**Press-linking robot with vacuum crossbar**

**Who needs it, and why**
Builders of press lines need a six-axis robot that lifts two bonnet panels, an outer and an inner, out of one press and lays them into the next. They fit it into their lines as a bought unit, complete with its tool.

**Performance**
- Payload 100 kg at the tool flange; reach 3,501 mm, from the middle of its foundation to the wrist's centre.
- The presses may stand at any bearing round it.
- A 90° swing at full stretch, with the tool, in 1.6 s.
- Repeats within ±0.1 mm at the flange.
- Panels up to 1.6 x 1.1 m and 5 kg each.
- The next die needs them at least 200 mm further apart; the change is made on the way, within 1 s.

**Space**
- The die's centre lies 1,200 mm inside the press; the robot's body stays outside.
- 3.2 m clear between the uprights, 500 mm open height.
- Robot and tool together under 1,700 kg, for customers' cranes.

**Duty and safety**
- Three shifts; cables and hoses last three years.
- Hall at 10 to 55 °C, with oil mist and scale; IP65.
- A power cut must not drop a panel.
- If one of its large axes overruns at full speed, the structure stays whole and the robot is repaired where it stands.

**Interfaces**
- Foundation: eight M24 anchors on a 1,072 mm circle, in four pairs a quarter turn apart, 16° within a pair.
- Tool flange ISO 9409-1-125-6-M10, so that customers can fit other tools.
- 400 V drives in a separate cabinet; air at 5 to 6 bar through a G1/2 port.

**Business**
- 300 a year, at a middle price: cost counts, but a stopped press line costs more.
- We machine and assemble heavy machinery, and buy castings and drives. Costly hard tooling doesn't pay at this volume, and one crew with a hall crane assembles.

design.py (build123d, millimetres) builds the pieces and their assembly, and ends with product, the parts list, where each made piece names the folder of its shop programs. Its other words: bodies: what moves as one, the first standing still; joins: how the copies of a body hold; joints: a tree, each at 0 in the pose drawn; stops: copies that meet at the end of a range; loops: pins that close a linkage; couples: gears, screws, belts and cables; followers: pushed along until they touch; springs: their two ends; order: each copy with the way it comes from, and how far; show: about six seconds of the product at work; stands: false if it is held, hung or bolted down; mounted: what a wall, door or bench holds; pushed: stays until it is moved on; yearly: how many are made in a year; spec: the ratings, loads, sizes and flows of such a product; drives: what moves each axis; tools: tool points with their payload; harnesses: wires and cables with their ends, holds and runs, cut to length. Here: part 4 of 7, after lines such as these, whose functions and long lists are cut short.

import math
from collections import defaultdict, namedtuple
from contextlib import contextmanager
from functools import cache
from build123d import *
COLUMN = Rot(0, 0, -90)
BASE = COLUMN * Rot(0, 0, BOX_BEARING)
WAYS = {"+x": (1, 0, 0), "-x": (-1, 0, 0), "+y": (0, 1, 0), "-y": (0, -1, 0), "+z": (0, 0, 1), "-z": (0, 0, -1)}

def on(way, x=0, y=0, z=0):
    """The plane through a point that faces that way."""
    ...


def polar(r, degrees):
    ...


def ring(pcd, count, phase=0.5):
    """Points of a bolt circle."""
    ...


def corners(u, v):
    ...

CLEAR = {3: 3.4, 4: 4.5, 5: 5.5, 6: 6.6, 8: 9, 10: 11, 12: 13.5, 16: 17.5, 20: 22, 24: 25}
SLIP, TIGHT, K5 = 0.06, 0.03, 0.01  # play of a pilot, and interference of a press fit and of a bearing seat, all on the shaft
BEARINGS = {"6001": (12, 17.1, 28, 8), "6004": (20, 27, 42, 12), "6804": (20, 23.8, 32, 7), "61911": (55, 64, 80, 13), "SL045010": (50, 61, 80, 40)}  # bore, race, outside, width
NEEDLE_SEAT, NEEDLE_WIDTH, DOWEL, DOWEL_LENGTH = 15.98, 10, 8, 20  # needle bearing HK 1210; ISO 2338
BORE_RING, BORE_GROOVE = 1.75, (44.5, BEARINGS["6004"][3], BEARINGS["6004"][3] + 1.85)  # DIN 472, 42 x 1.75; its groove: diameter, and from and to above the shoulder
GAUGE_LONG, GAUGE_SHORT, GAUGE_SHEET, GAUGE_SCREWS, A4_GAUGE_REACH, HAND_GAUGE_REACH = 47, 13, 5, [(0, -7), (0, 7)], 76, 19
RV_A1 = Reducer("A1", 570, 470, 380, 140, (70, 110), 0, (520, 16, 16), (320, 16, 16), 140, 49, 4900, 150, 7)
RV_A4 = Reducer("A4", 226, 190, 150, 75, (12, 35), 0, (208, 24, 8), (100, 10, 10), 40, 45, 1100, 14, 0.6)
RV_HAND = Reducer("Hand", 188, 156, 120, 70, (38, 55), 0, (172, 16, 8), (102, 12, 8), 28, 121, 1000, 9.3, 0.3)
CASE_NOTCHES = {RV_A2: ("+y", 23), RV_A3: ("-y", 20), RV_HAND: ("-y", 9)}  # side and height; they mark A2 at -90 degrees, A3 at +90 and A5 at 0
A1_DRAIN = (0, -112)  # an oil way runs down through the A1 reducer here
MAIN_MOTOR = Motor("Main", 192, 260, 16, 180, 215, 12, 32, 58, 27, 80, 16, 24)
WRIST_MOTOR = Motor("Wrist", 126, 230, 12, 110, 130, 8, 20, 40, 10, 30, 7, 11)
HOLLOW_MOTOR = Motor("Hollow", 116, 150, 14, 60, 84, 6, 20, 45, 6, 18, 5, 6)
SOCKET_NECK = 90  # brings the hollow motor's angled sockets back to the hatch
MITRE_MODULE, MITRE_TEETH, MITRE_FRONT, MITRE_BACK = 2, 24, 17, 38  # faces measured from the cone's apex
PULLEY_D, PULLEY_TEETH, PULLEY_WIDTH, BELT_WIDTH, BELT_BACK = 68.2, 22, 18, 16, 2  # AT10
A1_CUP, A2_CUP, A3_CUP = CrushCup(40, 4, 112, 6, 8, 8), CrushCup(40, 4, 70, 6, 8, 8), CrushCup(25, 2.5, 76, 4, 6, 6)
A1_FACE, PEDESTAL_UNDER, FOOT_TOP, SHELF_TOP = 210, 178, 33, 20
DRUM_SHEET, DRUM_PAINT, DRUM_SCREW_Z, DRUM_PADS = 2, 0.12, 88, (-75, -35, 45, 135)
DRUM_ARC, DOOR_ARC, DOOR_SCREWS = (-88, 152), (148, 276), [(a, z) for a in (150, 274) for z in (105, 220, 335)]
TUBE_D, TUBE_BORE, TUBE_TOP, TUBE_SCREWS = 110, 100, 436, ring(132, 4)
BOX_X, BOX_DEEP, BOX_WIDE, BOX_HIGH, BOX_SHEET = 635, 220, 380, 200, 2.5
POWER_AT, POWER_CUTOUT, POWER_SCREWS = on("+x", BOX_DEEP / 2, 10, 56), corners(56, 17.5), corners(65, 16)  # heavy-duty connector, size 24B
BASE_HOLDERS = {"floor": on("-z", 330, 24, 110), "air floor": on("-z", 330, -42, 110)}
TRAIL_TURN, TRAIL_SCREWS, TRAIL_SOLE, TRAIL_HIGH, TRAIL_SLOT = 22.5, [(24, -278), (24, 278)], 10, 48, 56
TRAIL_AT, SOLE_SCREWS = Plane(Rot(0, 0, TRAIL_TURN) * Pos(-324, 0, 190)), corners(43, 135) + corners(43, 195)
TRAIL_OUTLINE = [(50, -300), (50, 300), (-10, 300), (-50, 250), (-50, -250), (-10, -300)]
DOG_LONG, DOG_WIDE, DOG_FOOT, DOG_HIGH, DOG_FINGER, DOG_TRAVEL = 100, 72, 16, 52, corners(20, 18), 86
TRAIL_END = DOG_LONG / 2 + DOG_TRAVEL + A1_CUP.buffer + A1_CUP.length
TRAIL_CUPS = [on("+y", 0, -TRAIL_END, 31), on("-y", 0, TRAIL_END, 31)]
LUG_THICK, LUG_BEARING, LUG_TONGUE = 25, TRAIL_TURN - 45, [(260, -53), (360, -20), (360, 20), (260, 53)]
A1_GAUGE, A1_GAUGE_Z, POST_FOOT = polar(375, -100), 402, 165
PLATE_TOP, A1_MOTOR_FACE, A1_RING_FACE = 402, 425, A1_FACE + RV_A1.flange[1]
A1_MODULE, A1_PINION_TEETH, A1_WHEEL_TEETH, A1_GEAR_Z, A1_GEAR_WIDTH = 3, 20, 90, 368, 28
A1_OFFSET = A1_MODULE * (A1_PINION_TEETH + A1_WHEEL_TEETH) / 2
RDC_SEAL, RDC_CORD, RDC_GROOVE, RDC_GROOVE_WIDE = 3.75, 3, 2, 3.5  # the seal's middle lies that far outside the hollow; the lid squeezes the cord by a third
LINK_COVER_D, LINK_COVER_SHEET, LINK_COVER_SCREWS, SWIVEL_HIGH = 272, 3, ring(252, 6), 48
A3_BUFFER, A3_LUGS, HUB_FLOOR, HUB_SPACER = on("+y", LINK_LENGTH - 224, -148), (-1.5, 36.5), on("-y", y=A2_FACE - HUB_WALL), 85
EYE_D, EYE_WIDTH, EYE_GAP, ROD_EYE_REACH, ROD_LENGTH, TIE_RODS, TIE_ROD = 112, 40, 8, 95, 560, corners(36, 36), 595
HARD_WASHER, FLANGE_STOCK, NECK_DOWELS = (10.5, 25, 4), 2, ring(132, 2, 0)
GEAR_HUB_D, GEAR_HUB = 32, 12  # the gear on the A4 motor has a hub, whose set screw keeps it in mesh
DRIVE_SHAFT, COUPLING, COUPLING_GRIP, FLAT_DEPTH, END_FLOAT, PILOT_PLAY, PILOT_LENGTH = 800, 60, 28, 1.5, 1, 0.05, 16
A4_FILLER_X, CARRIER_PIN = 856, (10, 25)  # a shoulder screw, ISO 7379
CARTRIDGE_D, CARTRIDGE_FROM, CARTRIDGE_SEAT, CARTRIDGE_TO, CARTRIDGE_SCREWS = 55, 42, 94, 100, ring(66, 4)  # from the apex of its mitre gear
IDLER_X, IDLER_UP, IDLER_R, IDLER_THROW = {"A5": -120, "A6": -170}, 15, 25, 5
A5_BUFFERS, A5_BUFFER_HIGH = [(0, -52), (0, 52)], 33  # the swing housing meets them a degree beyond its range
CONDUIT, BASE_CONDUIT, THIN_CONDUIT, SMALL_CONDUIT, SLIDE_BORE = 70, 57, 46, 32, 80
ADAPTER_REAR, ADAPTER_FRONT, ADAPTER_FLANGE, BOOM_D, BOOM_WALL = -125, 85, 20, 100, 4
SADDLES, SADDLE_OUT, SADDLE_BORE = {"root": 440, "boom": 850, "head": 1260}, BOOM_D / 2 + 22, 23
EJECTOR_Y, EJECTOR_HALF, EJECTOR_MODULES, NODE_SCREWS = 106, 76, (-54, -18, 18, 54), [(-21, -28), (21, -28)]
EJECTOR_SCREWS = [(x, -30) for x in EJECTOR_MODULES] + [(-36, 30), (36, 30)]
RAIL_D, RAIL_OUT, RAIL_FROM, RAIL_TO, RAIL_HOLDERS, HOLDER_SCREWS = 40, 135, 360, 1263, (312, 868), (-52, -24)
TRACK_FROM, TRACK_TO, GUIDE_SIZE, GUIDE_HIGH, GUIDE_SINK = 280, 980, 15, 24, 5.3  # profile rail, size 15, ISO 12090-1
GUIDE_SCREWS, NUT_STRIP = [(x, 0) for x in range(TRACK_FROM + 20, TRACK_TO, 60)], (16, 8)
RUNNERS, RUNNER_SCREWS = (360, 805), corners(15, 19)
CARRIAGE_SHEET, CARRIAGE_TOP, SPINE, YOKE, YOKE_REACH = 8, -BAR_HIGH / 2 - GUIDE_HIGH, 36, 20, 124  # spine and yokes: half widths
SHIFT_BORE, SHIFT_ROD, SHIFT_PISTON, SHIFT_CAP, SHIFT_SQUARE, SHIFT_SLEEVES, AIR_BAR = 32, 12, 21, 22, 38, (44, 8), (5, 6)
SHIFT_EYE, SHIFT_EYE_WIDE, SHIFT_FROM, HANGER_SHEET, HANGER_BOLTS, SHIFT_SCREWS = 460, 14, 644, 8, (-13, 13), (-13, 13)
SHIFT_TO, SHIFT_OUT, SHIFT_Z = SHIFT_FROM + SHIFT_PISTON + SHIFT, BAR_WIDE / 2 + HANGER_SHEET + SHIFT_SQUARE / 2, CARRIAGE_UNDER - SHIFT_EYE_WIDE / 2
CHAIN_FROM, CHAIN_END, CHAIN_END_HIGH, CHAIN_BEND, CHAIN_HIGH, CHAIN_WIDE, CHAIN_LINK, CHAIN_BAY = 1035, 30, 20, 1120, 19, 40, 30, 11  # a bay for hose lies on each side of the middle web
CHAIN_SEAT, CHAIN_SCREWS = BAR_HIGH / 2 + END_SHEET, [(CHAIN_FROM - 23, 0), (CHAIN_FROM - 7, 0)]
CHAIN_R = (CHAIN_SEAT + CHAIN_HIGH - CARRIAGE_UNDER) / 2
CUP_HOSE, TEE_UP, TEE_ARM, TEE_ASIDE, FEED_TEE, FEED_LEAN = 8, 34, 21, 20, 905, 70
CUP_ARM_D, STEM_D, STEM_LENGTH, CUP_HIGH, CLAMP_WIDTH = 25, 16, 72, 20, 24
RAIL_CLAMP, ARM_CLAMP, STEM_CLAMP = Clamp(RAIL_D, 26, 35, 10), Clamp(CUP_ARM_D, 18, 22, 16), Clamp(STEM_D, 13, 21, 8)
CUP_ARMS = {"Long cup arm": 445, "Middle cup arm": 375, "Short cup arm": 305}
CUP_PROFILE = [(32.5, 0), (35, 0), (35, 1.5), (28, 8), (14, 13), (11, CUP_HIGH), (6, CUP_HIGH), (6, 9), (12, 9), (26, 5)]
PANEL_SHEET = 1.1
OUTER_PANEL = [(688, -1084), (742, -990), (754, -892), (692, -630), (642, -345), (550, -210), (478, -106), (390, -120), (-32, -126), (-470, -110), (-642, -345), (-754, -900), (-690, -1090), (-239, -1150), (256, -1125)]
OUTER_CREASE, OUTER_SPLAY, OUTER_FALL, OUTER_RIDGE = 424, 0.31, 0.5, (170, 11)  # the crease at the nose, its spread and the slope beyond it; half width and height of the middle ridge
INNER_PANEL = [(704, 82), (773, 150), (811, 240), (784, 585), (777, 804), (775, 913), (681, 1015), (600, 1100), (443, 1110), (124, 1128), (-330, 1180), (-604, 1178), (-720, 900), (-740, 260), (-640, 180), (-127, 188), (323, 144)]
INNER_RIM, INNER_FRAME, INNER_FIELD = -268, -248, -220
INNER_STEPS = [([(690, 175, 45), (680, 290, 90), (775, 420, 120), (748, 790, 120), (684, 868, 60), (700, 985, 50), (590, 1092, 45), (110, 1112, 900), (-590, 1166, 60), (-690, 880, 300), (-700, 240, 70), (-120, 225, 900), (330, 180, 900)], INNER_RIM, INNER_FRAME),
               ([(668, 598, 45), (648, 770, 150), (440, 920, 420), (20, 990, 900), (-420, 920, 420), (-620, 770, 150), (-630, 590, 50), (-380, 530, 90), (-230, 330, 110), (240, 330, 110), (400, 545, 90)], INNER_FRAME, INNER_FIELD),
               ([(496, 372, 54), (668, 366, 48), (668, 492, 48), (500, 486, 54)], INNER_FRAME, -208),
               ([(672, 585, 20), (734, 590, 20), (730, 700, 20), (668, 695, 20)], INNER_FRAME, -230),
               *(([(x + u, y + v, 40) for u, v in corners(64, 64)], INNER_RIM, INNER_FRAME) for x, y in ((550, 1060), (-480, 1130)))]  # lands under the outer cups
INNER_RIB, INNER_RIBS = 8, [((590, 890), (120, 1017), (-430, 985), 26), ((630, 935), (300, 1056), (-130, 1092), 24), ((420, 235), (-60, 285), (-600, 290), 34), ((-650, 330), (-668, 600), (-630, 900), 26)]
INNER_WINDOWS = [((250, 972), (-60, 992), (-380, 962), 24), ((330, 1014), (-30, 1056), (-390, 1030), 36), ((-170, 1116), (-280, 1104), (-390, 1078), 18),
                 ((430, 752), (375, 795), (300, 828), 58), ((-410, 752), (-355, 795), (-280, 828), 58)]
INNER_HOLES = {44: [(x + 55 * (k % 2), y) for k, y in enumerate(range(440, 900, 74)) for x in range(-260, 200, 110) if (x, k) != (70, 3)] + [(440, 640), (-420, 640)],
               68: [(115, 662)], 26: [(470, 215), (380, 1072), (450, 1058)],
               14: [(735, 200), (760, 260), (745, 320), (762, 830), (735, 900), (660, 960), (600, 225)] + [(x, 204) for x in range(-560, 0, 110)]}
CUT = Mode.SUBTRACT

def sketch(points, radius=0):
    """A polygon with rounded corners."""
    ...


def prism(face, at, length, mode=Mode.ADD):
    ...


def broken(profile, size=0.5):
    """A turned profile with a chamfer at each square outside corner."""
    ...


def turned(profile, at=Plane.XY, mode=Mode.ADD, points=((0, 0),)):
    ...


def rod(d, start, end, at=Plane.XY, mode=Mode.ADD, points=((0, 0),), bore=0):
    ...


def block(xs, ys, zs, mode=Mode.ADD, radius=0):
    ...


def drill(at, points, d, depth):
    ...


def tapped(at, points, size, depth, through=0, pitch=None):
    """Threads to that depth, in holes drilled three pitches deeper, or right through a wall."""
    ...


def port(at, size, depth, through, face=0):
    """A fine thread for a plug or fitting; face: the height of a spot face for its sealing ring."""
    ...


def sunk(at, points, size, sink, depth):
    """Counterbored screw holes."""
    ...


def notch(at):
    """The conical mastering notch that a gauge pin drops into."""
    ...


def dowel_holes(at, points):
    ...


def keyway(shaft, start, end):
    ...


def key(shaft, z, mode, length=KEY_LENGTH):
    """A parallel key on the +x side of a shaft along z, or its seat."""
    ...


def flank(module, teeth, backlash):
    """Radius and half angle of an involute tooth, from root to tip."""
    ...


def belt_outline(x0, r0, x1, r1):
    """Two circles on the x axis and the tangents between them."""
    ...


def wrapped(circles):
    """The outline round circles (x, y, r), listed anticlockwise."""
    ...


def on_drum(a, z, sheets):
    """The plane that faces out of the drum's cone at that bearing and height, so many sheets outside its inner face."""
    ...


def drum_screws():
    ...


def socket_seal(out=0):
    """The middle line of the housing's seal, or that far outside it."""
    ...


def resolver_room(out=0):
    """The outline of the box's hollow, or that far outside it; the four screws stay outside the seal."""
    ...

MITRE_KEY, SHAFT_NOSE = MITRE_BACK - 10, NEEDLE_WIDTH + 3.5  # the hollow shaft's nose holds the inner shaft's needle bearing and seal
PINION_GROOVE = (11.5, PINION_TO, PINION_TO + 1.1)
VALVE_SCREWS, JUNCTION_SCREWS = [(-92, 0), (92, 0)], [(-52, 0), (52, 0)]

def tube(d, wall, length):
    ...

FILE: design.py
def make_cylinder_hanger():
    top = on("+z", z=HANGER_SHEET)
    with BuildPart() as part:
        block((-15, 15), (SHIFT_Z - 20, HANGER_BOLTS[1] + 13), (0, HANGER_SHEET), radius=6)
        drill(top, [(0, z) for z in HANGER_BOLTS], CLEAR[8], HANGER_SHEET)
        drill(top, [(0, SHIFT_Z + z) for z in SHIFT_SCREWS], 5, HANGER_SHEET)
    return part.part


def make_rail_holder():
    """Its bore is on the rail's axis, its foot on the carriage."""
    heel, toe, ankle = HOLDER_SCREWS[0] - 10, HOLDER_SCREWS[1] + 10, CARRIAGE_TOP + 23
    with BuildPart() as part:
        with BuildSketch() as outline:
            add(sketch([(heel, CARRIAGE_TOP), (toe, CARRIAGE_TOP), (toe, ankle), (4, -10), (-16, 0), (-40, ankle), (heel, ankle)], 3.5))
            add(sketch([(0, -14), (46, -14), (46, 10), (0, 10)], 2))
            Circle(RAIL_CLAMP.r)
            fillet([v for v in outline.vertices() if abs(math.hypot(v.X, v.Y) - RAIL_CLAMP.r) < 0.01], 3.5)
            Circle(RAIL_D / 2, mode=CUT)
            Rectangle(50, 3, align=(Align.MIN, Align.CENTER), mode=CUT)
        extrude(outline.sketch, amount=CLAMP_WIDTH / 2, both=True)
        tapped(on("-y", y=CARRIAGE_TOP), [(x, 0) for x in HOLDER_SCREWS], 8, 15)
        drill(on("+y", RAIL_CLAMP.bolt, 10), [(0, 0)], CLEAR[8], 10)
        drill(on("-y", RAIL_CLAMP.bolt, -14), [(0, 0)], 8, 14)
    return part.part


COUPLING_NECK, LEVER_Y = RAIL_HOLDERS[0] + CLAMP_WIDTH / 2, RAIL_FROM + 24
RAIL_SOCKET_PROFILE = [(10, COUPLING_NECK - 28), (RAIL_D / 2, COUPLING_NECK - 28), (RAIL_D / 2, COUPLING_NECK), (29, COUPLING_NECK), (29, RAIL_FROM + 44), (RAIL_D / 2 + 0.05, RAIL_FROM + 44), (RAIL_D / 2 + 0.05, RAIL_FROM), (10, RAIL_FROM)]


def make_rail_socket():
    with BuildPart() as part:
        turned(broken(RAIL_SOCKET_PROFILE, 1))
        drill(on("+x", 29, 0, LEVER_Y), [(0, 0)], 10, 12)
    return part.part


LEVER_DROP, LEVER_BEND, LEVER_GRIP = 18, 15, 70


def make_socket_lever():
    """Its threaded tip locks the rail in its socket."""
    with BuildPart() as part:
        with BuildLine(Plane.XZ) as path:
            FilletPolyline((0, 0), (LEVER_DROP + LEVER_BEND, 0), (LEVER_DROP + LEVER_BEND, -LEVER_BEND - LEVER_GRIP), radius=LEVER_BEND)
        with BuildSketch(Plane.YZ):
            Circle(5)
        sweep(path=path.line)
    return part.part


def make_rail():
    return tube(RAIL_D, 3, RAIL_TO - RAIL_FROM)


def swivel_half(size, threaded):
    """A slit ring about z; two of them lie back to back, and one screw along y closes both."""
    with BuildPart() as part:
        with BuildSketch() as outline:
            Circle(size.r)
            add(sketch([(0, -size.r), (size.bolt + 11, -size.r), (size.bolt + 11, size.lug), (0, size.lug)]))
            fillet(outline.vertices().group_by(Axis.X)[-1], 2)
            fillet([v for v in outline.vertices() if abs(v.Y - size.lug) < 0.01 and v.X < size.r], 7.5)
            Circle(size.bore / 2, mode=CUT)
            Rectangle(60, 3, align=(Align.MIN, Align.CENTER), mode=CUT)
        extrude(outline.sketch, amount=CLAMP_WIDTH / 2, both=True)
        drill(on("-y", size.bolt, -size.r), [(0, 0)], CLEAR[10], size.r)
        drill(on("+y", size.bolt, size.lug), [(0, 0)], 10 if threaded else CLEAR[10], size.lug)
    return part.part


def make_rail_clamp():
    return swivel_half(RAIL_CLAMP, False)


def make_arm_clamp():
    return swivel_half(ARM_CLAMP, True)


def make_stem_clamp():
    return swivel_half(STEM_CLAMP, False)


def make_long_cup_arm():
    return tube(CUP_ARM_D, 2.5, CUP_ARMS["Long cup arm"])


def make_middle_cup_arm():
    return tube(CUP_ARM_D, 2.5, CUP_ARMS["Middle cup arm"])


def make_short_cup_arm():
    return tube(CUP_ARM_D, 2.5, CUP_ARMS["Short cup arm"])


STEM_PROFILE = [(0, -10), (5.95, -10), (5.95, 0), (STEM_D / 2, 0), (STEM_D / 2, STEM_LENGTH), (0, STEM_LENGTH)]


def make_cup_stem():
    with BuildPart() as part:
        turned(broken(STEM_PROFILE))
        port(on("+z", z=STEM_LENGTH), 10, 12, 42)
        drill(on("-z", z=-10), [(0, 0)], 7, 44)
    return part.part


def make_cup():
    with BuildPart() as part:
        turned(CUP_PROFILE)
    return part.part


def crank_places(size):
    return ring((size.sun + size.carrier) / 2, 3, 0)


def race_d(size):
    return size.carrier + 0.6 * (size.body - size.carrier)


def oil_way(size):
    if size is RV_A1:
        rod(14, 0, size.length, mode=CUT, points=[A1_DRAIN])


def make_reducer_case(size):
    (z0, z1), (pcd, count, thread) = size.flange, size.ring
    r, body, long = race_d(size) / 2, (size.body - SLIP) / 2, size.length
    pins = r - 0.15 * (size.body - size.carrier)
    with BuildPart() as part:
        turned(broken([(r, 0.05 * long), (body, 0.05 * long), (body, z0), (size.d / 2, z0), (size.d / 2, z1), (body, z1), (body, long), (r, long), (r, 0.64 * long), (pins, 0.64 * long), (pins, 0.34 * long), (r, 0.34 * long)], 1))
        if size is RV_HAND:
            rod(race_d(size) + 2, 0.96 * long, long, bore=size.sun + 1)
            rod(14, 0.96 * long, long, mode=CUT, points=ring(race_d(size) - 16, 8, 0))  # oil ways
        if size in CASE_NOTCHES:
            way, z = CASE_NOTCHES[size]
            notch(on(way, z=z).offset(body))
        if size.sink:
            sunk(on("-z", z=z0), ring(pcd, count), thread, size.sink, z1 - z0)
        else:
            drill(on("-z", z=z0), ring(pcd, count), CLEAR[thread], z1 - z0)
    return part.part


def make_reducer_carrier(size):
    (pcd, count, thread), long, room = size.bolts, size.length, size.carrier - size.sun
    with BuildPart() as part:
        turned(broken([(size.sun / 2 + 0.05, 0), ((size.carrier - SLIP) / 2, 0), ((size.carrier - SLIP) / 2, 0.34 * long), (size.sun / 2 + 0.05, 0.34 * long)], 1))
        rod(size.carrier - SLIP, 0.64 * long, 0.82 * long, bore=size.sun + 0.1)
        rod(0.3 * room, 0.34 * long, 0.64 * long, points=[(-u, -v) for u, v in crank_places(size)])
        rod(0.2 * room, 0.3 * long, long, mode=CUT, points=crank_places(size))
        drill(on("-z"), ring(pcd, count), thread, 0.28 * long)
        oil_way(size)
        if size is RV_A4:
            dowel_holes(on("-z"), NECK_DOWELS)
    return part.part


def make_reducer_disc(size):
    room = size.carrier - size.sun
    with BuildPart() as part:
        rod(size.carrier + 0.3 * (size.body - size.carrier) - 0.4, 0, 0.14 * size.length, bore=size.sun + 6)
        rod(0.26 * room, 0, size.length, mode=CUT, points=crank_places(size))
        rod(0.3 * room + 4, 0, size.length, mode=CUT, points=[(-u, -v) for u, v in crank_places(size)])
        oil_way(size)
    return part.part


def make_reducer_crank(size):
    room, long = size.carrier - size.sun, size.length
    with BuildPart() as part:
        rod(0.2 * room, 0.3 * long, 0.84 * long)
        rod(0.26 * room, 0.345 * long, 0.635 * long)
        rod(room / 2 - 0.6, 0.84 * long, 0.95 * long)
    return part.part


def make_ring(bore, d, width):
    with BuildPart() as part:
        turned(broken([(bore / 2, 0), (d / 2, 0), (d / 2, width), (bore / 2, width)], 0.3))
    return part.part


def make_circlip():
    """DIN 471, 12 x 1."""
    lugs = [(-2.2, 7.2), (2.2, 7.2)]
    with BuildPart() as part:
        with BuildSketch():
            with Locations((0, -0.4)):
                Circle(7.15)
            with Locations(*lugs):
                Circle(1.7)
                Circle(0.85, mode=CUT)
            Circle(PINION_GROOVE[0] / 2, mode=CUT)
            with Locations((0, 7)):
                Rectangle(1.6, 6, mode=CUT)
        extrude(amount=1)
    return part.part


def make_bore_circlip():
    """DIN 472, 42 x 1.75."""
    r = BORE_GROOVE[0] / 2
    with BuildPart() as part:
        with BuildSketch():
            Circle(r)
            with Locations((0, 1)):
                Circle(r - 3.1, mode=CUT)
            with Locations((0, r)):
                Rectangle(16, 12, mode=CUT)
            with Locations(*(polar(r - 3.1, a) for a in (65, 115))):
                Circle(2.8)
                Circle(1.25, mode=CUT)
        extrude(amount=BORE_RING)
    return part.part


def make_lip_seal(shaft, d, width, squeeze=1):
    """The lip is drawn as it is when free, smaller than its shaft."""
    r, out, lip = shaft / 2, d / 2, shaft / 2 - squeeze
    with BuildPart() as part:
        turned([(r + 0.8, 0), (out, 0), (out, width), (out - 1.6, width), (out - 1.6, 1.8), (r + 2.4, 1.8), (r + 1.8, width), (lip, width), (lip, 0.6 * width)])
    return part.part


def make_reducer_bearing(size):
    return make_ring(size.carrier, race_d(size), 0.18 * size.length)


def make_reducer_seal(size):
    return make_lip_seal(size.carrier - SLIP, race_d(size), 0.08 * size.length, 0.01 * size.length)


def make_hollow_input(size, bore, key_z):
    with BuildPart() as part:
        rod(size.sun, 0.02 * size.length, key_z + 11, bore=bore)
        rod(size.sun + 4, 0.34 * size.length + 0.05, 0.64 * size.length - 0.05, bore=bore)
        key(size.sun, key_z, Mode.ADD, 21)
    return part.part


def make_input_gear(size, shaft, socket, end):
    with BuildPart() as part:
        rod(size.sun, 0.02 * size.length, end)
        if socket > size.length + 40:
            rod(size.sun, size.length + 23, socket - 6, mode=CUT, bore=30)
        rod(shaft, socket, end, mode=CUT)
        if shaft == 12:
            block((shaft / 2 - FLAT_DEPTH, 8), (-6, 6), (socket, end))
        else:
            keyway(shaft, socket, end)
    return part.part


# ================================================================ bought: servomotors; the flange is z = 0 and the shaft points along +z
def motor_outline(size):
    h, notch = size.square / 2, size.pcd / 2 * math.sqrt(0.5) - size.screw - 1
    with BuildSketch() as outline:
        if size is HOLLOW_MOTOR:
            Circle(h)
        else:
            add(sketch([p for u, v in corners(1, 1) for p in [(u * h, v * notch), (u * notch, v * notch), (u * notch, v * h)][::u * v]], size.screw / 2))
    return outline.sketch


def motor_sockets(size):
    """Mouths of the power and the resolver socket."""
    h, long = size.square / 2, size.length
    if size is HOLLOW_MOTOR:
        return [on("-x", -47, y, -long - SOCKET_NECK) for y in (-14, 14)]
    if size is WRIST_MOTOR:
        return [on("+y", x, h + 22, -0.74 * long) for x in (19, -19)]
    return [on("+x", 10, h + 18, z) for z in (-0.58 * long, -0.73 * long)]


def journal(size):
    return size.shaft + 10


def make_motor_stator(size):
    long = size.length
    with BuildPart() as part:
        prism(motor_outline(size), on("+z", z=-0.5 * long), 0.5 * long)
        rod(size.pilot - SLIP, 0, 3.5)
        if size is HOLLOW_MOTOR:
            drill(on("+z"), ring(size.pcd, 4), size.screw, 12)
        else:
            prism(sketch(corners(size.square / 2, size.square / 2), size.screw), on("+z", z=-size.flange), size.flange)
            drill(on("+z"), ring(size.pcd, 4), CLEAR[size.screw], size.flange)
        rod(0.56 * size.square, -long, -20, mode=CUT)
        rod(journal(size) + 22, -20, -4, mode=CUT)
        rod(journal(size) + 1, -4, 4, mode=CUT)
    return part.part


def make_motor_rotor(size):
    long = size.length
    with BuildPart() as part:
        rod(journal(size), -0.94 * long, 0)
        rod(0.56 * size.square - 2, -0.5 * long + 2, -23)
        rod(0.6 * size.square, -0.8 * long, -0.76 * long)  # brake disc
        if size is HOLLOW_MOTOR:
            rod(14, -long, 0, mode=CUT)
            rod(NEEDLE_SEAT, -size.shaft_length - END_FLOAT - SHAFT_NOSE, 0, mode=CUT)
            rod(size.shaft, -size.shaft_length - END_FLOAT, 0, mode=CUT)
            keyway(size.shaft, -size.shaft_length, 0)
        else:
            rod(size.shaft, 0, size.shaft_length)
            key(size.shaft, size.shaft_length - 15, Mode.ADD, 28)
    return part.part


def make_motor_brake(size):
    long = size.length
    with BuildPart() as part:
        prism(motor_outline(size), on("+z", z=-0.84 * long), 0.34 * long)
        rod(journal(size) + 1, -long, 0, mode=CUT)
        rod(journal(size) + 22, -0.5 * long - 16, 0, mode=CUT)
        rod(0.6 * size.square + 3, -0.8 * long - 0.3, -0.76 * long + 0.3, mode=CUT)
        for at in motor_sockets(size) * (size is not HOLLOW_MOTOR):
            rod(26, -24, 0, at)
            if size is MAIN_MOTOR:
                block((-34, -10), (size.square / 2, size.square / 2 + 32), (at.origin.Z - 14, at.origin.Z + 14), radius=4)
    return part.part


def make_motor_resolver(size):
    long, r = size.length, (0.49 if size is HOLLOW_MOTOR else 0.4) * size.square
    with BuildPart() as part:
        turned([(0, -long), (r - 6, -long), (r, 6 - long), (r, -0.84 * long), (0, -0.84 * long)])
        rod(journal(size) + 1, -0.95 * long, 0, mode=CUT)
        if size is HOLLOW_MOTOR:
            rod(14, -long, 0, mode=CUT)
            for at in motor_sockets(size):
                rod(20, -24, 0, at)
                rod(16, -long - SOCKET_NECK, 2 - long, points=[tuple(at.offset(-13).origin)[:2]])
        else:
            rod(0.22 * size.square, -long - 3, -long)  # cap of the hand-release socket
    return part.part


def make_motor_bearing(size):
    return make_ring(journal(size) + 0.04, journal(size) + 22, 16)


# ================================================================ bought: transmission parts and fasteners
def make_inner_ring(name):
    bore, race, _, width = BEARINGS[name]
    return make_ring(bore, race, width)

def make_outer_ring(name):
    _, race, d, width = BEARINGS[name]
    return make_ring(race + 0.1, d, width)


def make_key(shaft):
    with BuildPart() as part:
        key(shaft, 0, Mode.ADD)
    return part.part


SET_SCREWS, SET_SCREW_LENGTH = {"Mitre gear": (33, 18), "Pulley": (PULLEY_WIDTH / 2, PULLEY_D / 2), "Coupling": (14, 16), "Motor gear": (-GEAR_HUB / 2, GEAR_HUB_D / 2)}, 6  # opposite the key: height, radius of the hub


def set_screw_hole(kind):
    z, r = SET_SCREWS[kind]
    rod(5, 0, r + 1, on("-x", z=z), CUT)


def make_set_screw():
    with BuildPart() as part:
        turned(broken([(0, -SET_SCREW_LENGTH), (2.5, -SET_SCREW_LENGTH), (2.5, 0), (0, 0)]))
        hexagon(2.5, -3, 0, CUT)
    return part.part


def make_mitre_gear(shaft):
    """The cone's apex is the origin."""
    r, lean, toe = MITRE_MODULE * MITRE_TEETH / 2, math.sqrt(0.5), 0.735
    side = flank(MITRE_MODULE, MITRE_TEETH / lean, 0.2)
    side[0] = (side[0][0] - 0.5, side[0][1])
    flat = [(s * math.cos(a) - r / lean, way * s * math.sin(a)) for way in (-1, 1) for s, a in side[::-way]]
    heel = [Vector(r + h * lean, w, r - h * lean) for h, w in flat]
    tooth = Solid.make_loft([Wire.make_polygon([p * f for p in heel]) for f in (toe, 1)], ruled=True)
    with BuildPart() as part:
        turned([(shaft / 2, MITRE_FRONT), (14, MITRE_FRONT), (16, 18.55), (22.55, 26.14), (21, 27.7), (18, 27.7), (18, MITRE_BACK), (shaft / 2, MITRE_BACK)])
        add([Rot(0, 0, 360 * k / MITRE_TEETH) * tooth for k in range(MITRE_TEETH)])
        keyway(shaft, MITRE_FRONT, MITRE_BACK)
        set_screw_hole("Mitre gear")
    return part.part


def make_pulley(shaft):
    with BuildPart() as part:
        with BuildSketch() as outline:
            Circle(PULLEY_D / 2)
            with PolarLocations(PULLEY_D / 2, PULLEY_TEETH):
                Rectangle(4.7, 5.6, mode=CUT)
            Circle(shaft / 2, mode=CUT)
        extrude(outline.sketch, amount=PULLEY_WIDTH)
        keyway(shaft, 0, PULLEY_WIDTH)
        set_screw_hole("Pulley")
    return part.part


def make_belt(apex, idler):
    with BuildPart() as part:
        for out, mode in ((BELT_BACK, Mode.ADD), (0, CUT)):
            prism(wrapped([(apex, 0, PULLEY_D / 2 + out), (0, 0, PULLEY_D / 2 + out), (idler, IDLER_UP, IDLER_R + out)]), Plane.XY, BELT_WIDTH, mode)
    return part.part


def make_idler_roller():
    r, w = IDLER_R, PULLEY_WIDTH
    with BuildPart() as part:
        turned([(12.03, 0), (r + 2, 0), (r + 2, 0.7), (r, 0.7), (r, w - 0.7), (r + 2, w - 0.7), (r + 2, w), (12.03, w)])
    return part.part


def make_idler_eccentric(pulley):
    high = pulley + PULLEY_WIDTH - CARTRIDGE_SEAT
    with BuildPart() as part:
        rod(24, 0, high)
        sunk(on("+z", z=high), [(IDLER_THROW, 0)], 6, 7, high)
        drill(on("+z", z=high), [(-6.5, 0)], 5, 8)  # for the pin that turns it
    return part.part


def make_coupling(small):
    """z = 0 takes a keyed 20 mm shaft; the other end another one, or a 12 mm shaft with a flat."""
    with BuildPart() as part:
        turned(broken([(0, 0), (16, 0), (16, COUPLING), (0, COUPLING)], 1))
        set_screw_hole("Coupling")
        for z, shaft in ((0, 20), (COUPLING - COUPLING_GRIP, small)):
            rod(shaft, z, z + COUPLING_GRIP, mode=CUT)
            if shaft == 20:
                keyway(shaft, z, z + COUPLING_GRIP)
            else:
                block((shaft / 2 - FLAT_DEPTH, 8), (-6, 6), (z, z + COUPLING_GRIP))
        for at, shaft in ((on("-z"), 20), (on("+z", z=COUPLING), small)):
            turned([(0, 0), (shaft / 2 + 2, 0), (shaft / 2 - 2, -4), (0, -4)], at, CUT)
    return part.part


def hexagon(flats, start, end, mode=Mode.ADD):
    prism(sketch(ring(flats / math.cos(math.pi / 6), 6, 0)), on("+z", z=start), end - start, mode)


def make_cap_screw(size, length):
    head, socket = {3: (5.5, 2.5), 4: (7, 3), 5: (8.5, 4), 6: (10, 5), 8: (13, 6), 10: (16, 8), 12: (18, 10), 16: (24, 14), 20: (30, 17)}[size]
    tip = min(0.12 * size, 0.6)
    with BuildPart() as part:
        turned([(0, -length), (size / 2 - tip, -length), (size / 2, tip - length), (size / 2, 0), (head / 2, 0), (head / 2, 0.9 * size), (head / 2 - 0.09 * size, size), (0, size)])
        hexagon(socket, 0.45 * size, size, CUT)
    return part.part


def make_button_screw(size, length):
    head, socket = {5: (9.5, 3), 6: (10.5, 4), 8: (14, 5), 10: (17.5, 6)}[size]
    high = 0.55 * size
    with BuildPart() as part:
        turned([(0, -length), (size / 2 - 0.6, -length), (size / 2, 0.6 - length), (size / 2, 0), (head / 2, 0), (head / 2, 0.15 * high), (0.45 * head, 0.4 * high), (0.21 * head, high), (0, high)])
        hexagon(socket, 0.45 * high, high, CUT)
    return part.part


def make_nut(size):
    flats, high = {4: (7, 3.2), 8: (13, 6.8), 10: (16, 8.4), 12: (18, 10.8)}[size]
    with BuildPart() as part:
        hexagon(flats, 0, high)
        rod(size, 0, high, mode=CUT)
    return part.part


def make_lock_nut(size):
    with BuildPart() as part:
        add(make_nut(size))
        rod(1.4 * size, 1, {4: 5, 8: 9.2, 10: 11.4}[size], bore=size)
    return part.part


def make_collared_bush(bore, d, length, collar, high):
    """The collar stands on z = 0."""
    with BuildPart() as part:
        turned([(bore / 2, -length), (d / 2, -length), (d / 2, 0), (collar / 2, 0), (collar / 2, high), (bore / 2, high)])
    return part.part


def make_tube_plug(d, wall, rib=0.4):
    """Its rib is drawn as it is when free, larger than the bore."""
    r = d / 2 - wall
    with BuildPart() as part:
        turned([(0, 0), (r - 2.5, 0), (r - 2.5, -10), (r - 0.5, -10), (r + rib, -6), (r - 0.5, -4), (r - 0.5, 0), (d / 2 - 0.2, 0), (d / 2 - 1, 2), (0, 2)])
    return part.part


def make_lid_seal():
    with BuildPart() as part:
        prism(resolver_room(RDC_SEAL + RDC_CORD / 2) - resolver_room(RDC_SEAL - RDC_CORD / 2), Plane.XY, RDC_CORD)
    return part.part


def make_socket_seal():
    with BuildPart() as part:
        prism(socket_seal(RDC_CORD / 2) - socket_seal(-RDC_CORD / 2), Plane.XY, RDC_CORD)
    return part.part


def make_nipple(size, length, flats, d):
    """A screwed-in stud or test point: a hexagon with a pin on it."""
    with BuildPart() as part:
        add(make_hex_plug(size, length, flats, 6))
        rod(d, 6, 18)
    return part.part


def make_gauge_cartridge(reach):
    with BuildPart() as part:
        add(make_hex_plug(8, GAUGE_SHEET, 14, 6))
        rod(12, 6, 12)
        turned([(0, -reach), (2, 2 - reach), (2, 0), (0, 0)])
    return part.part


def make_a5_buffer():
    with BuildPart() as part:
        turned([(0, 0), (15, 0), (13, A5_BUFFER_HIGH), (0, A5_BUFFER_HIGH)])
        fillet(part.edges().group_by(Axis.Z)[-1], 10)
        rod(8, -12, 0)
    return part.part


def make_power_socket():
    """A bulkhead housing with its two locking levers; the panel's face is z = 0."""
    with BuildPart() as part:
        block((-70, 70), (-21.5, 21.5), (0, 4), radius=4)
        block((-60, 60), (-21.5, 21.5), (4, 27), radius=5)
        block((-55, 55), (-17, 17), (-BOX_SHEET - 5, 32), radius=2)
        for x in (-42, 42):
            block((x - 7, x + 7), (-25, 25), (12, 24), radius=2)
        drill(on("+z", z=4), POWER_SCREWS, CLEAR[4], 4)
    return part.part


def make_round(d, start, end):
    with BuildPart() as part:
        turned(broken([(0, start), (d / 2, start), (d / 2, end), (0, end)]))
    return part.part


def make_hex_plug(size, length, flats, high):
    with BuildPart() as part:
        rod(size, -length, 0)
        hexagon(flats, 0, high)
    return part.part


def make_wrist_plug():
    with BuildPart() as part:
        turned(broken([(0, -8), (5, -8), (5, 0), (7, 0), (7, 3), (0, 3)]))
        hexagon(5, -2, 3, CUT)
    return part.part


def make_carrier_pin():
    r, long = CARRIER_PIN[0] / 2 - 0.01, CARRIER_PIN[1]
    with BuildPart() as part:
        turned(broken([(0, -long - 13), (4, -long - 13), (4, -long), (r, -long), (r, 0), (8, 0), (8, 7), (0, 7)], 0.3))
        hexagon(5, 3, 7, CUT)
    return part.part


def make_filler_plug():
    with BuildPart() as part:
        turned(broken([(0, -8), (8, -8), (8, 0), (22, 0), (22, 6), (0, 6)], 1))
    return part.part


def make_o_ring(bore, cord):
    with BuildPart() as part:
        Torus((bore + cord) / 2, cord / 2)
    return part.part


def make_accumulator():
    with BuildPart() as part:
        rod(120, 22, 162)
        fillet(part.edges().filter_by(GeomType.CIRCLE), 50)
        add(make_hex_plug(20, 14, 32, 30))
        rod(24, 158, 176)
    return part.part


# ================================================================ bought: wiring and air
def holder_height(d):
    return d / 2 + 17


def make_conduit_holder(d, length, stud=True):
    """A split ring along x on a foot with an M10 stud or thread."""
    r = d / 2
    with BuildPart() as part:
        rod(min(36, d), 0, 14)
        turned([(r + 3, -length / 2), (r + 10, -length / 2), (r + 10, length / 2), (r + 3, length / 2), (r, length / 2 - 6), (r, 6 - length / 2)], on("+x", z=holder_height(d)))
        if length > d:
            turned([(r + 4, length / 2 - 24), (r + 10, length / 2 - 24), (r + 16, length / 2 - 4), (r + 16, length / 2), (r + 4, length / 2)], on("+x", z=holder_height(d)))
            turned([(0, length / 2 - 50), (r, length / 2 - 50), (r + 3.5, length / 2 - 24), (r + 12, length / 2), (0, length / 2)], on("+x", z=holder_height(d)), CUT)  # the bell mouth
        if stud:
            rod(10, -16, 0)
        else:
            rod(10, 0, 13, mode=CUT)
    return part.part


def make_spacer_bolt():
    with BuildPart() as part:
        add(make_hex_plug(10, 16, 24, HUB_SPACER))
        tapped(on("+z", z=HUB_SPACER), [(0, 0)], 10, 20)
    return part.part


def make_bushing(hole, bore, sheet, out=8):
    """A gland, bulkhead fitting or panel socket; the panel's face is z = 0."""
    r = hole / 2
    with BuildPart() as part:
        turned([(bore / 2, -sheet - 5), (r, -sheet - 5), (r, 0), (r + 5, 0), (r + 5, 4), (r + 1, 4), (r + 1, out), (bore / 2, out)])
    return part.part


def make_conduit_gland():
    """Its throat is flared, so that the cables bend gently out of the link."""
    with BuildPart() as part:
        turned([(28, -8), (31.5, -8), (31.5, 0), (36.5, 0), (36.5, 4), (33, 4), (33, SWIVEL_HIGH - 22), (35, SWIVEL_HIGH - 22), (35, SWIVEL_HIGH), (THIN_CONDUIT / 2, SWIVEL_HIGH), (THIN_CONDUIT / 2, SWIVEL_HIGH - 16), (28, SWIVEL_HIGH - 24)])
    return part.part


def make_valve_terminal():
    with BuildPart() as part:
        block((-100, 100), (-36, 36), (0, 12), radius=4)
        block((-82, 82), (-36, 36), (12, 34))
        for k in range(-3, 4):
            block((23 * k - 10, 23 * k + 10), (-33, 33), (34, 66 if k > -3 else 52), radius=2)
        drill(on("+z", z=12), VALVE_SCREWS, CLEAR[5], 12)
    return part.part


def make_junction_block():
    with BuildPart() as part:
        block((-60, 60), (-34, 34), (0, 12), radius=4)
        block((-42, 42), (-34, 34), (12, 58), radius=6)
        drill(on("+z", z=12), JUNCTION_SCREWS, CLEAR[5], 12)
    return part.part


def make_ejector():
    """Four modules on a base: two nozzles with their silencers, the shift valve and the vacuum switch."""
    with BuildPart() as part:
        block((-EJECTOR_HALF, EJECTOR_HALF), (-38, 38), (0, 16), radius=4)
        block((6 - EJECTOR_HALF, EJECTOR_HALF - 6), (-22, -8), (16, 26), radius=3)
        for x in EJECTOR_MODULES:
            block((x - 12, x + 12), (-18, 36), (16, 34), radius=4)
            turned([(0, 34), (9, 34), (9, 42), (7, 44), (4, 44), (4, 41), (0, 41)], points=[(x, 16)])
            turned([(0, 34), (6, 34), (5, 39), (0, 39)], points=[(x, -6)])
        drill(on("+z", z=16), EJECTOR_SCREWS, CLEAR[5], 16)
    return part.part


def make_bus_node():
    """Its foot plugs into the ejector block on each side."""
    half = EJECTOR_Y - EJECTOR_HALF
    with BuildPart() as part:
        block((-half, half), (-38, -18), (0, 16), radius=2)
        prism(sketch([(-14, -38), (14, -38), (12, 30), (-12, 30)], 4), Plane.XY, 36)
        drill(on("+z", z=16), NODE_SCREWS, CLEAR[5], 16)
    return part.part


def guide_section(play=0):
    r = GUIDE_SIZE / 2 + play
    half = [(r, 0), (r, 6), (r - 2, 8), (r - 2, 9.5), (r, 11.5), (r, GUIDE_SIZE + play)]
    return sketch(half + [(-u, v) for u, v in half[::-1]])


def make_guide_rail():
    with BuildPart() as part:
        prism(guide_section(), on("+x", TRACK_FROM), TRACK_TO - TRACK_FROM)
        drill(on("+z", z=GUIDE_SIZE), GUIDE_SCREWS, CLEAR[4], GUIDE_SIZE)
        drill(on("+z", z=GUIDE_SIZE), GUIDE_SCREWS, 7.5, GUIDE_SINK)
    return part.part


def make_runner():
    with BuildPart() as part:
        block((-30.5, 30.5), (-17, 17), (4.3, GUIDE_HIGH - 1), radius=2)
        block((-20, 20), (-23.5, 23.5), (GUIDE_HIGH - 9, GUIDE_HIGH))
        prism(guide_section(0.04), on("+x", -31), 62, CUT)
        drill(on("+z", z=GUIDE_HIGH), RUNNER_SCREWS, 5, 9)
    return part.part


def make_shift_cap(sleeve, rod_hole=0):
    """An end of the air cylinder; the tube lies toward +x."""
    r = SHIFT_SQUARE / 2
    with BuildPart() as part:
        prism(sketch(corners(r, r), 2), on("+x", -SHIFT_CAP), SHIFT_CAP)
        rod(SHIFT_SQUARE - 0.5, 0, sleeve, on("+x"), bore=SHIFT_BORE + 2)
        drill(on("+y", -SHIFT_CAP / 2, r), [(0, z) for z in SHIFT_SCREWS], CLEAR[5], SHIFT_SQUARE)
        if rod_hole:
            drill(on("+x"), [(0, 0)], rod_hole, SHIFT_CAP)
    return part.part


def make_shift_rod():
    """Piston, rod and rod end; its origin is in the eye."""
    piston = SHIFT_FROM - SHIFT_EYE
    with BuildPart() as part:
        turned([(0, 8), (6, 8), (6.5, 30), (SHIFT_ROD / 2, 30), (SHIFT_ROD / 2, piston), ((SHIFT_BORE - SLIP) / 2, piston), ((SHIFT_BORE - SLIP) / 2, piston + SHIFT_PISTON), (0, piston + SHIFT_PISTON)], on("+x"))
        turned([(4, -SHIFT_EYE_WIDE / 2), (8, -SHIFT_EYE_WIDE / 2), (13, -4), (13, 4), (8, SHIFT_EYE_WIDE / 2), (4, SHIFT_EYE_WIDE / 2)])
        drill(on("+z", z=SHIFT_EYE_WIDE / 2), [(0, 0)], 8.1, SHIFT_EYE_WIDE)
    return part.part


TEE_PORTS = {way: on(way, y=TEE_UP).offset(TEE_ARM) for way in ("+z", "-z", "+x")}


def make_rail_tee():
    """A push-in tee on a band round the rail, which runs along z."""
    with BuildPart() as part:
        rod(RAIL_D + 5, -6, 6, bore=RAIL_D)
        block((-5, 5), (RAIL_D / 2 + 1, TEE_UP), (-5, 5))
        block((-7.5, 7.5), (TEE_UP - 7.5, TEE_UP + 7.5), (-7.5, 7.5), radius=2)
        for mouth in TEE_PORTS.values():
            rod(13, -TEE_ARM + 7, 0, mouth)
        drill(TEE_PORTS["+z"], [(0, 0)], 6, 2 * TEE_ARM)
        drill(TEE_PORTS["+x"], [(0, 0)], 5, TEE_ARM)
    return part.part


def make_tee_plug():
    with BuildPart() as part:
        turned([(0, -12), (3, -12), (3, 0), (5, 0), (5, 8), (0, 8)])
    return part.part


def make_elbow_fitting():
    with BuildPart() as part:
        add(make_hex_plug(10, 8, 14, 5))
        rod(15, 5, 23)
        rod(14, 0, 22, on("+x", z=15))
        rod(6, -8, 17, mode=CUT)
        rod(5, 0, 22, on("+x", z=15), CUT)
    return part.part


def make_hose_saddle():
    """A band round the boom, with an eye that grips the bundle."""
    with BuildPart() as part:
        rod(BOOM_D + 4, -10, 10)
        prism(belt_outline(BOOM_D / 2, 12, SADDLE_OUT, SADDLE_BORE / 2 + 3), on("+z", z=-10), 20)
        rod(BOOM_D, -10, 10, mode=CUT)
        rod(SADDLE_BORE, -10, 10, on("+z", SADDLE_OUT), CUT)
    return part.part


def make_chain_end():
    """The chain's end bracket, which grips both hoses."""
    with BuildPart() as part:
        block((CHAIN_FROM - CHAIN_END, CHAIN_FROM), (-CHAIN_WIDE / 2, CHAIN_WIDE / 2), (0, CHAIN_END_HIGH))
        drill(on("+x", CHAIN_FROM, 0, CHAIN_HIGH / 2), [(-CHAIN_BAY, 0), (CHAIN_BAY, 0)], CUP_HOSE, CHAIN_END)
        drill(on("+z", z=CHAIN_END_HIGH), CHAIN_SCREWS, CLEAR[4], CHAIN_END_HIGH)
    return part.part


def make_hose_chain():
    def band(inset):
        return belt_outline(0, CHAIN_R - inset, CHAIN_BEND, CHAIN_R - inset) - belt_outline(0, CHAIN_R - CHAIN_HIGH + inset, CHAIN_BEND, CHAIN_R - CHAIN_HIGH + inset)

    links = [Pos(CHAIN_BEND) * Rot(0, 0, a) for a in range(-90, 91, 30)] + [Pos(x) * Rot(0, 0, a) for x in range(CHAIN_BEND - CHAIN_LINK, CHAIN_FROM, -CHAIN_LINK) for a in (-90, 90)]
    with BuildPart() as part:
        prism(band(0), on("+z", z=-CHAIN_WIDE / 2), CHAIN_WIDE)
        split(bisect_by=on("+x", CHAIN_FROM))
        for way in ("+z", "-z"):
            prism(band(2), on(way).offset(CHAIN_BAY - 6), 12, CUT)
            for wide, high, shift, start, deep in ((15, 4, 1, CHAIN_BAY - 6, 12), (1.2, 20, CHAIN_HIGH / 2, CHAIN_WIDE / 2 - 1, 1)):  # gaps between the crossbars, and seams between the links
                with BuildSketch() as gaps:
                    with Locations(*(at * Pos(CHAIN_R - shift) for at in links)):
                        Rectangle(high, wide)
                prism(gaps.sketch, on(way).offset(start), deep, CUT)
    return part.part


# ================================================================ the work: two pressed bonnet panels
def outer_section(y):
    """Across the bonnet: flank, crease, crown and ridge, and the same on the other side."""
    crease, (ridge, rise) = OUTER_CREASE - OUTER_SPLAY * (y + 113), OUTER_RIDGE

    def point(x, drop):
        beyond = max(abs(x) - crease, 0)
        return x, y, -227 - drop - 9 * (x / 700) ** 2 - 12 * ((y + 600) / 500) ** 2 + rise * max(1 - abs(x) / ridge, 0) - OUTER_FALL * beyond

    knots = [-crease - 260, -crease, -ridge, 0, ridge, crease, crease + 260]
    skins = [Edge.make_spline([Vector(point(x, drop)) for x in (a, (a + b) / 2, b)], parameters=[0, 1, 2]) for drop in (0, PANEL_SHEET) for a, b in zip(knots, knots[1:])]
    return Wire(skins + [Edge.make_line(point(x, 0), point(x, PANEL_SHEET)) for x in (knots[0], knots[-1])])


def make_outer_panel():
    with BuildPart() as part:
        add(Solid.make_loft([outer_section(y) for y in range(-1180, -79, 220)]))
        prism(sketch(OUTER_PANEL, 70), on("+z", z=-400), 300, Mode.INTERSECT)
    return part.part


def blended(points):
    """A polygon with a radius of its own at each corner."""
    with BuildSketch() as outline:
        add(sketch([p[:2] for p in points]))
        for x, y, radius in points:
            fillet(outline.vertices().sort_by_distance((x, y))[0], radius)
    return outline.sketch


def bow(start, middle, stop, wide):
    with BuildSketch() as outline:
        SlotArc(Edge.make_three_point_arc(start, middle, stop), wide)
    return outline.sketch


def make_inner_panel():
    steps = [(blended(outline), foot, top) for outline, foot, top in INNER_STEPS] + [(bow(*rib), INNER_FRAME, INNER_FRAME + INNER_RIB) for rib in INNER_RIBS]
    windows = [bow(*window) for window in INNER_WINDOWS]

    def pressing(drop):
        with BuildPart() as form:
            block((-800, 850), (50, 1220), (-300 - drop, INNER_RIM - drop))
            for outline, foot, top in steps:
                extrude(Plane.XY.offset(foot - drop) * outline, amount=top - foot, dir=(0, 0, 1), taper=40)
        return form.part

    with BuildPart() as part:
        add(pressing(0))
        add(pressing(PANEL_SHEET), mode=CUT)
        with BuildSketch() as trim:
            add(sketch(INNER_PANEL, 50))
            for d, points in INNER_HOLES.items():
                with Locations(*points):
                    Circle(d / 2, mode=CUT)
            add(windows, mode=CUT)
        prism(trim.sketch, on("+z", z=-400), 300, Mode.INTERSECT)
    return part.part


# ================================================================ places, bodies, joins and order of assembly
PLACES, BODIES, JOINS, STEPS, SCREWS = defaultdict(list), defaultdict(list), [], [[]], {}
JOINTS, COUPLES, STOPS, MOTORS = [], [], [], {}
# Screws and the counterbalance's tie rods are class 10.9, other rods 8.8; all without a lock nut go in with thread locker, which also seals the holes that go through.
# The faces and pilots of reducers, motors, cartridges, motor plate and carrier, A5 hub, covers and the cable tube get flange sealant.
# A1 to A3 and the A4 transfer gears run in a measured fill of oil, each with a filler above and a drain below.
# So do A4, the fork's gears, A5 and A6, behind lip seals; half of each room is left as an air cushion, since a vent would leak on a wrist that turns over.


def spot(frame, x=0, y=0, z=0):
    return [round(v, 3) for v in (frame * Pos(x, y, z)).position]


def way_of(frame, way="+z"):
    return [round(v, 6) for v in ((frame * Pos(*WAYS.get(way, way))).position - frame.position).normalized()]


def aimed(frame, origin, z_way, x_way, turn=0):
    """A place in the frame with z and x (a key's side) that way, turned on about z."""
    return frame * Plane(origin, x_dir=WAYS[x_way], z_dir=WAYS[z_way]).location * Rot(0, 0, turn)


def place(piece, body, at):
    PLACES[piece].append(at)
    BODIES[body].append(f"{piece}-{len(PLACES[piece])}")
    return BODIES[body][-1]


def step(copies, way, travel):
    STEPS[-1].append({"put": copies, "from": way, "travel": travel} if STEPS[-1] else {"put": copies})


def put(piece, body, at, way="+z", travel=100, join=None, to=None):
    """One copy, which comes from that side of its own frame."""
    copy = place(piece, body, at)
    step([copy], way_of(at, way), travel)
    if join:
        JOINS.append([copy, to, join])
    return copy


def thread_in(piece, body, at, *moves):
    """One copy that comes round a corner; the moves lead from its place outward, in its own frame."""
    copy = place(piece, body, at)
    STEPS[-1].append({"put": [copy], "path": [[round(v, 3) for v in (at * Pos(*move)).position - at.position] for move in moves]})
    return copy


def screws(size, length, body, at, points=((0, 0),), kind="Screw", travel=None):
    piece = f"{kind} M{size}x{length}"
    SCREWS[piece] = {"bought": f"{'ISO4762' if kind == 'Screw' else 'ISO7380'} M{size}x{length}"}
    copies = [place(piece, body, at * Pos(*p)) for p in points]
    step(copies, way_of(at), travel or length + 5)
    return copies


@contextmanager
def group(name, way, travel):
    """What is put inside is built aside first."""
    STEPS.append([])
    yield
    steps = STEPS.pop()
    STEPS[-1].append({"group": name, "steps": steps})
    step(["@" + name], way, travel)


def hinge(name, parent, body, at, **more):
    JOINTS.append({"name": name, "type": "hinge", "on": parent, "moves": body, "at": spot(at), "axis": way_of(at), **more})


def couple(follows, drive, between, **how):
    COUPLES.append({"follows": follows, "drive": drive, "between": between, **how})


def bearing(name, outer_body, inner_body, at, way, travel, housing=None, shaft=None):
    outer, inner = place(f"Bearing {name} outer", outer_body, at), place(f"Bearing {name} inner", inner_body, at)
    step([outer, inner], way_of(at, way), travel)
    JOINS.extend([ring, seat, "press"] for ring, seat in ((outer, housing), (inner, shaft)) if seat)
    return outer, inner


def keyed(piece, body, at, keys, way="+z", travel=100):
    shaft = put(piece, body, at, way, travel)
    for d, z in keys:
        put(f"Key for {d} shaft", body, at * Pos(0, 0, z), "+x", 20, "press", shaft)
    return shaft


def reducer(size, case_body, case_at, out_body, out_at, in_body, in_at):
    name, long = f"{size.name} reducer", size.length
    case, carrier, sun = place(f"{name} case", case_body, case_at), place(f"{name} carrier", out_body, out_at), place(f"{name} input", in_body, in_at)
    inside = [place(f"{name} bearing", case_body, case_at * Pos(0, 0, z * long)) for z in (0.16, 0.64)]
    inside += [place(f"{name} seal", case_body, case_at * Pos(0, 0, 0.06 * long))]
    inside += [place(f"{name} disc", out_body, out_at * Pos(0, 0, z * long)) for z in (0.345, 0.495)]
    inside += [place(f"{name} crank", out_body, out_at * Pos(*p)) for p in crank_places(size)]
    step([case, carrier, sun, *inside], way_of(case_at, "-z"), 2 * long)
    return carrier, sun


def ring_screws(size, case_body, case_at, which=slice(None), packing=0):
    pcd, count, thread = size.ring
    length = 5 * round((size.flange[1] - size.flange[0] - size.sink + packing + 1.6 * thread) / 5)
    screws(thread, length, case_body, case_at * on("-z", z=size.flange[0] + size.sink - packing).location, ring(pcd, count)[which])


def dowels(body, at, points, seat):
    for p in points:
        put("Dowel", body, at * Pos(*p, -DOWEL_LENGTH / 2), travel=30, join="press", to=seat)


def crush_cups(axis, size, body, frame, faces, screw_length):
    """Gives their buffers."""
    buffers = []
    for at in (frame * face.location for face in faces):
        cup = put(f"{axis} crush cup", body, at, travel=20)
        screws(size.screw, screw_length, body, at * Pos(0, 0, size.floor), travel=size.length + screw_length)
        buffers.append(put(f"{axis} buffer", body, at * Pos(0, 0, size.length), travel=20, join="press", to=cup))
    return buffers


def wrist_screws(body, at, points, travel):
    for p in points:
        thread_in("Hard washer", body, at * Pos(*p), (0, 0, FLANGE_STOCK + 0.5), Vector(*p).normalized() * 38 - Vector(*p), (0, 0, 600))
    screws(10, 45, body, at * Pos(0, 0, HARD_WASHER[2]), points, travel=travel)


def gauge(piece, reach, body, at):
    """A short gauge cartridge on its bracket."""
    put(piece, body, at, travel=30)
    screws(5, 16, body, at * Pos(0, 0, GAUGE_SHEET), GAUGE_SCREWS)
    put("Gauge cartridge", body, at * Pos(reach, 0, GAUGE_SHEET), travel=20)


def slide(name, parent, body, at, way, ends, mover, stops, **more):
    JOINTS.append({"name": name, "type": "slide", "on": parent, "moves": body, "at": spot(at), "axis": way_of(at, way), "range": ends, **more})
    STOPS.extend({"joint": name, "at": end, "between": [mover, stop]} for end, stop in zip(ends, stops))


def motor(axis, size, body, at, rotor_body, rotor_at, travel=200):
    name = f"{size.name} motor"
    stator, brake, resolver = (place(f"{name} {part}", body, at) for part in ("stator", "brake", "resolver"))
    rotor = place(f"{name} rotor", rotor_body, rotor_at)
    rings = [place(f"{name} bearing", body, at * Pos(0, 0, z)) for z in (-20, -0.5 * size.length - 16)]
    step([stator, rotor, brake, resolver, *rings], way_of(at, "-z"), travel)
    MOTORS[axis] = {"size": size, "at": at, "by": [stator, rotor], "sockets": resolver if size is HOLLOW_MOTOR else brake}
    return rotor


def motor_screws(size, body, at):
    screws(size.screw, {12: 35, 8: 30}[size.screw], body, at * on("-z", z=-size.flange).location, ring(size.pcd, 4))


def plug_in(shaft, socket):
    JOINS.append([shaft, socket, "press"])  # a push fit on a key or flat, which parts when the motor or the wrist is drawn off


def hub(piece, kind, bore, body, at, way, shaft):
    """A keyed gear, pulley or coupling, with the set screw that keeps it in its place."""
    with group(f"{piece} {len(PLACES[piece]) + 1}", way_of(at, way), 100):
        copy = put(piece, body, at, join="press", to=shaft)  # a transition fit
        put("Set screw", body, at * on("-x", -bore / 2 - SET_SCREW_LENGTH, 0, SET_SCREWS[kind][0]).location, travel=25)
    return copy


def plugged(piece, plug, body, at, ends, travel, clamp):
    """A tube of the tool with plugs in its open ends."""
    with group(f"{piece} {len(PLACES[piece]) + 1}", way_of(at), travel):
        copy = put(piece, body, at, join="clamp", to=clamp)
        for side in ends:
            put(plug, body, at * side.location, travel=15, join="press", to=copy)
    return copy


def pin_cap(body, at):
    put("Pin cap", body, at * Pos(0, 0, EYE_GAP + EYE_WIDTH))
    screws(12, 25, body, at * Pos(0, 0, EYE_GAP + EYE_WIDTH + 8))


HOLDERS, EARTHS = {}, {}


def earth_stud(body, at, way):
    EARTHS[f"{body} earth"] = {"on": put("Earth stud", body, at, travel=21), "by": "ring M8", "at": spot(at, z=6), "out": way_of(at, way), "row": way_of(at)}


def holder(name, piece, body, at, d, sheet=0):
    """In sheet, the stud gets a nut behind it."""
    HOLDERS[name] = put(piece, body, at, travel=20), at * Pos(0, 0, holder_height(d))
    if sheet:
        put("Nut M10", body, at * on("-z", z=-sheet).location, travel=15)


# ---------------------------------------------------------------- A1: the column lies on its back while reducer and base go on
BODIES["base"] = []
A1_AT, A1_MOTOR_AT = Pos(0, 0, A1_FACE), aimed(COLUMN, (0, -A1_OFFSET, A1_MOTOR_FACE), "-z", "+y")

with group("turntable", [0, 0, 1], 100):
    column = put("Column", "column", COLUMN)
    with group("A1 gear unit", [0, 0, -1], 250):
        wheel_at = aimed(COLUMN, (0, 0, A1_GEAR_Z), "+z", "-y")
        carrier, sun = reducer(RV_A1, "column", COLUMN * A1_AT, "base", BASE * A1_AT, "A1 input", wheel_at * Pos(0, 0, A1_FACE - A1_GEAR_Z))
        wheel = put("A1 wheel", "A1 input", wheel_at, join="press", to=sun)
    ring_screws(RV_A1, "column", COLUMN * A1_AT * Rot(0, 0, TRAIL_TURN), slice(4, None))
    put("Stop lug", "column", COLUMN * A1_AT * Pos(0, 0, RV_A1.flange[0] - LUG_THICK) * Rot(0, 0, LUG_BEARING), "-z")
    ring_screws(RV_A1, "column", COLUMN * A1_AT * Rot(0, 0, TRAIL_TURN), slice(4), LUG_THICK)
    with group("base", [0, 0, -1], 400):
        put("Base frame", "base", BASE)
        holder("floor", "Base conduit holder", "base", BASE * BASE_HOLDERS["floor"].location, BASE_CONDUIT)
        holder("air floor", "Small conduit holder", "base", BASE * BASE_HOLDERS["air floor"].location, SMALL_CONDUIT)
        put("Drain nipple", "base", BASE * on("-z", *A1_DRAIN, PEDESTAL_UNDER).location, travel=20)
        put("Post stud", "base", BASE * Pos(*A1_GAUGE, POST_FOOT + 15), travel=30)
        put("Notch post", "base", BASE * Pos(*A1_GAUGE, POST_FOOT), travel=30)
        TRAIL = BASE * TRAIL_AT.offset(TRAIL_SOLE).location
        with group("trailing stop", [0, 0, 1], 100):
            put("Stop housing", "base", TRAIL)
            buffers = crush_cups("A1", A1_CUP, "base", TRAIL, TRAIL_CUPS, 65)
            for side in TRAIL_CUPS:
                put("Lock nut M8", "base", TRAIL * side.location * on("-z", z=TRAIL_END - TRAIL_OUTLINE[1][1]).location, travel=20)
            dog = put("Stop dog", "stop dog", TRAIL, "-z")
            put("Stop sole", "base", BASE * TRAIL_AT.location, "-z")
            screws(8, 25, "base", TRAIL * on("-z", z=-TRAIL_SOLE).location, SOLE_SCREWS)
        screws(20, 65, "base", TRAIL * Pos(0, 0, TRAIL_HIGH - 21), TRAIL_SCREWS)
        with group("drum", [0, 0, 1], 300):
            drum = put("Drum", "base", BASE)
            for a, z in DOOR_SCREWS:
                put("Clinch nut", "base", BASE * on_drum(a, z, 0).location * on("-z").location, travel=10, join="press", to=drum)
        for side in drum_screws():
            screws(6, 12, "base", BASE * side.offset(DRUM_PAINT).location, kind="Button screw")
    screws(16, 60, "base", BASE * on("-z", z=PEDESTAL_UNDER).location, ring(*RV_A1.bolts[:2]))
    put("Cable tube", "base", BASE, "-z", 450)
    screws(6, 20, "base", BASE * on("-z", z=PEDESTAL_UNDER - 8).location, TUBE_SCREWS)
put("Tube seal", "column", COLUMN * on("-z", z=423).location, "-z", 60, "press", column)
with group("A1 motor", [0, 0, 1], 100):
    pinion_at = aimed(COLUMN, (0, -A1_OFFSET, A1_GEAR_Z + A1_GEAR_WIDTH + 1), "-z", "+y", 180 / A1_PINION_TEETH)
    rotor = motor("A1", MAIN_MOTOR, "column", A1_MOTOR_AT, "A1 rotor", A1_MOTOR_AT * Rot(0, 0, 180 / A1_PINION_TEETH))
    pinion = put("A1 pinion", "A1 rotor", pinion_at, join="press", to=rotor)
motor_screws(MAIN_MOTOR, "column", A1_MOTOR_AT)
hinge("A1", "base", "column", COLUMN * A1_AT, range=[-185, 185])
slide("A1 stop", "base", "stop dog", TRAIL * Pos(0, 0, DOG_FOOT / 2), "+y", [-DOG_TRAVEL, DOG_TRAVEL], dog, buffers)
hinge("A1 input", "column", "A1 input", wheel_at)
hinge("A1 rotor", "column", "A1 rotor", A1_MOTOR_AT)
couple("A1 input", "A1", [sun, carrier], ratio=-RV_A1.ratio, unit=True)
couple("A1 rotor", "A1 input", [pinion, wheel], ratio=A1_WHEEL_TEETH / A1_PINION_TEETH)
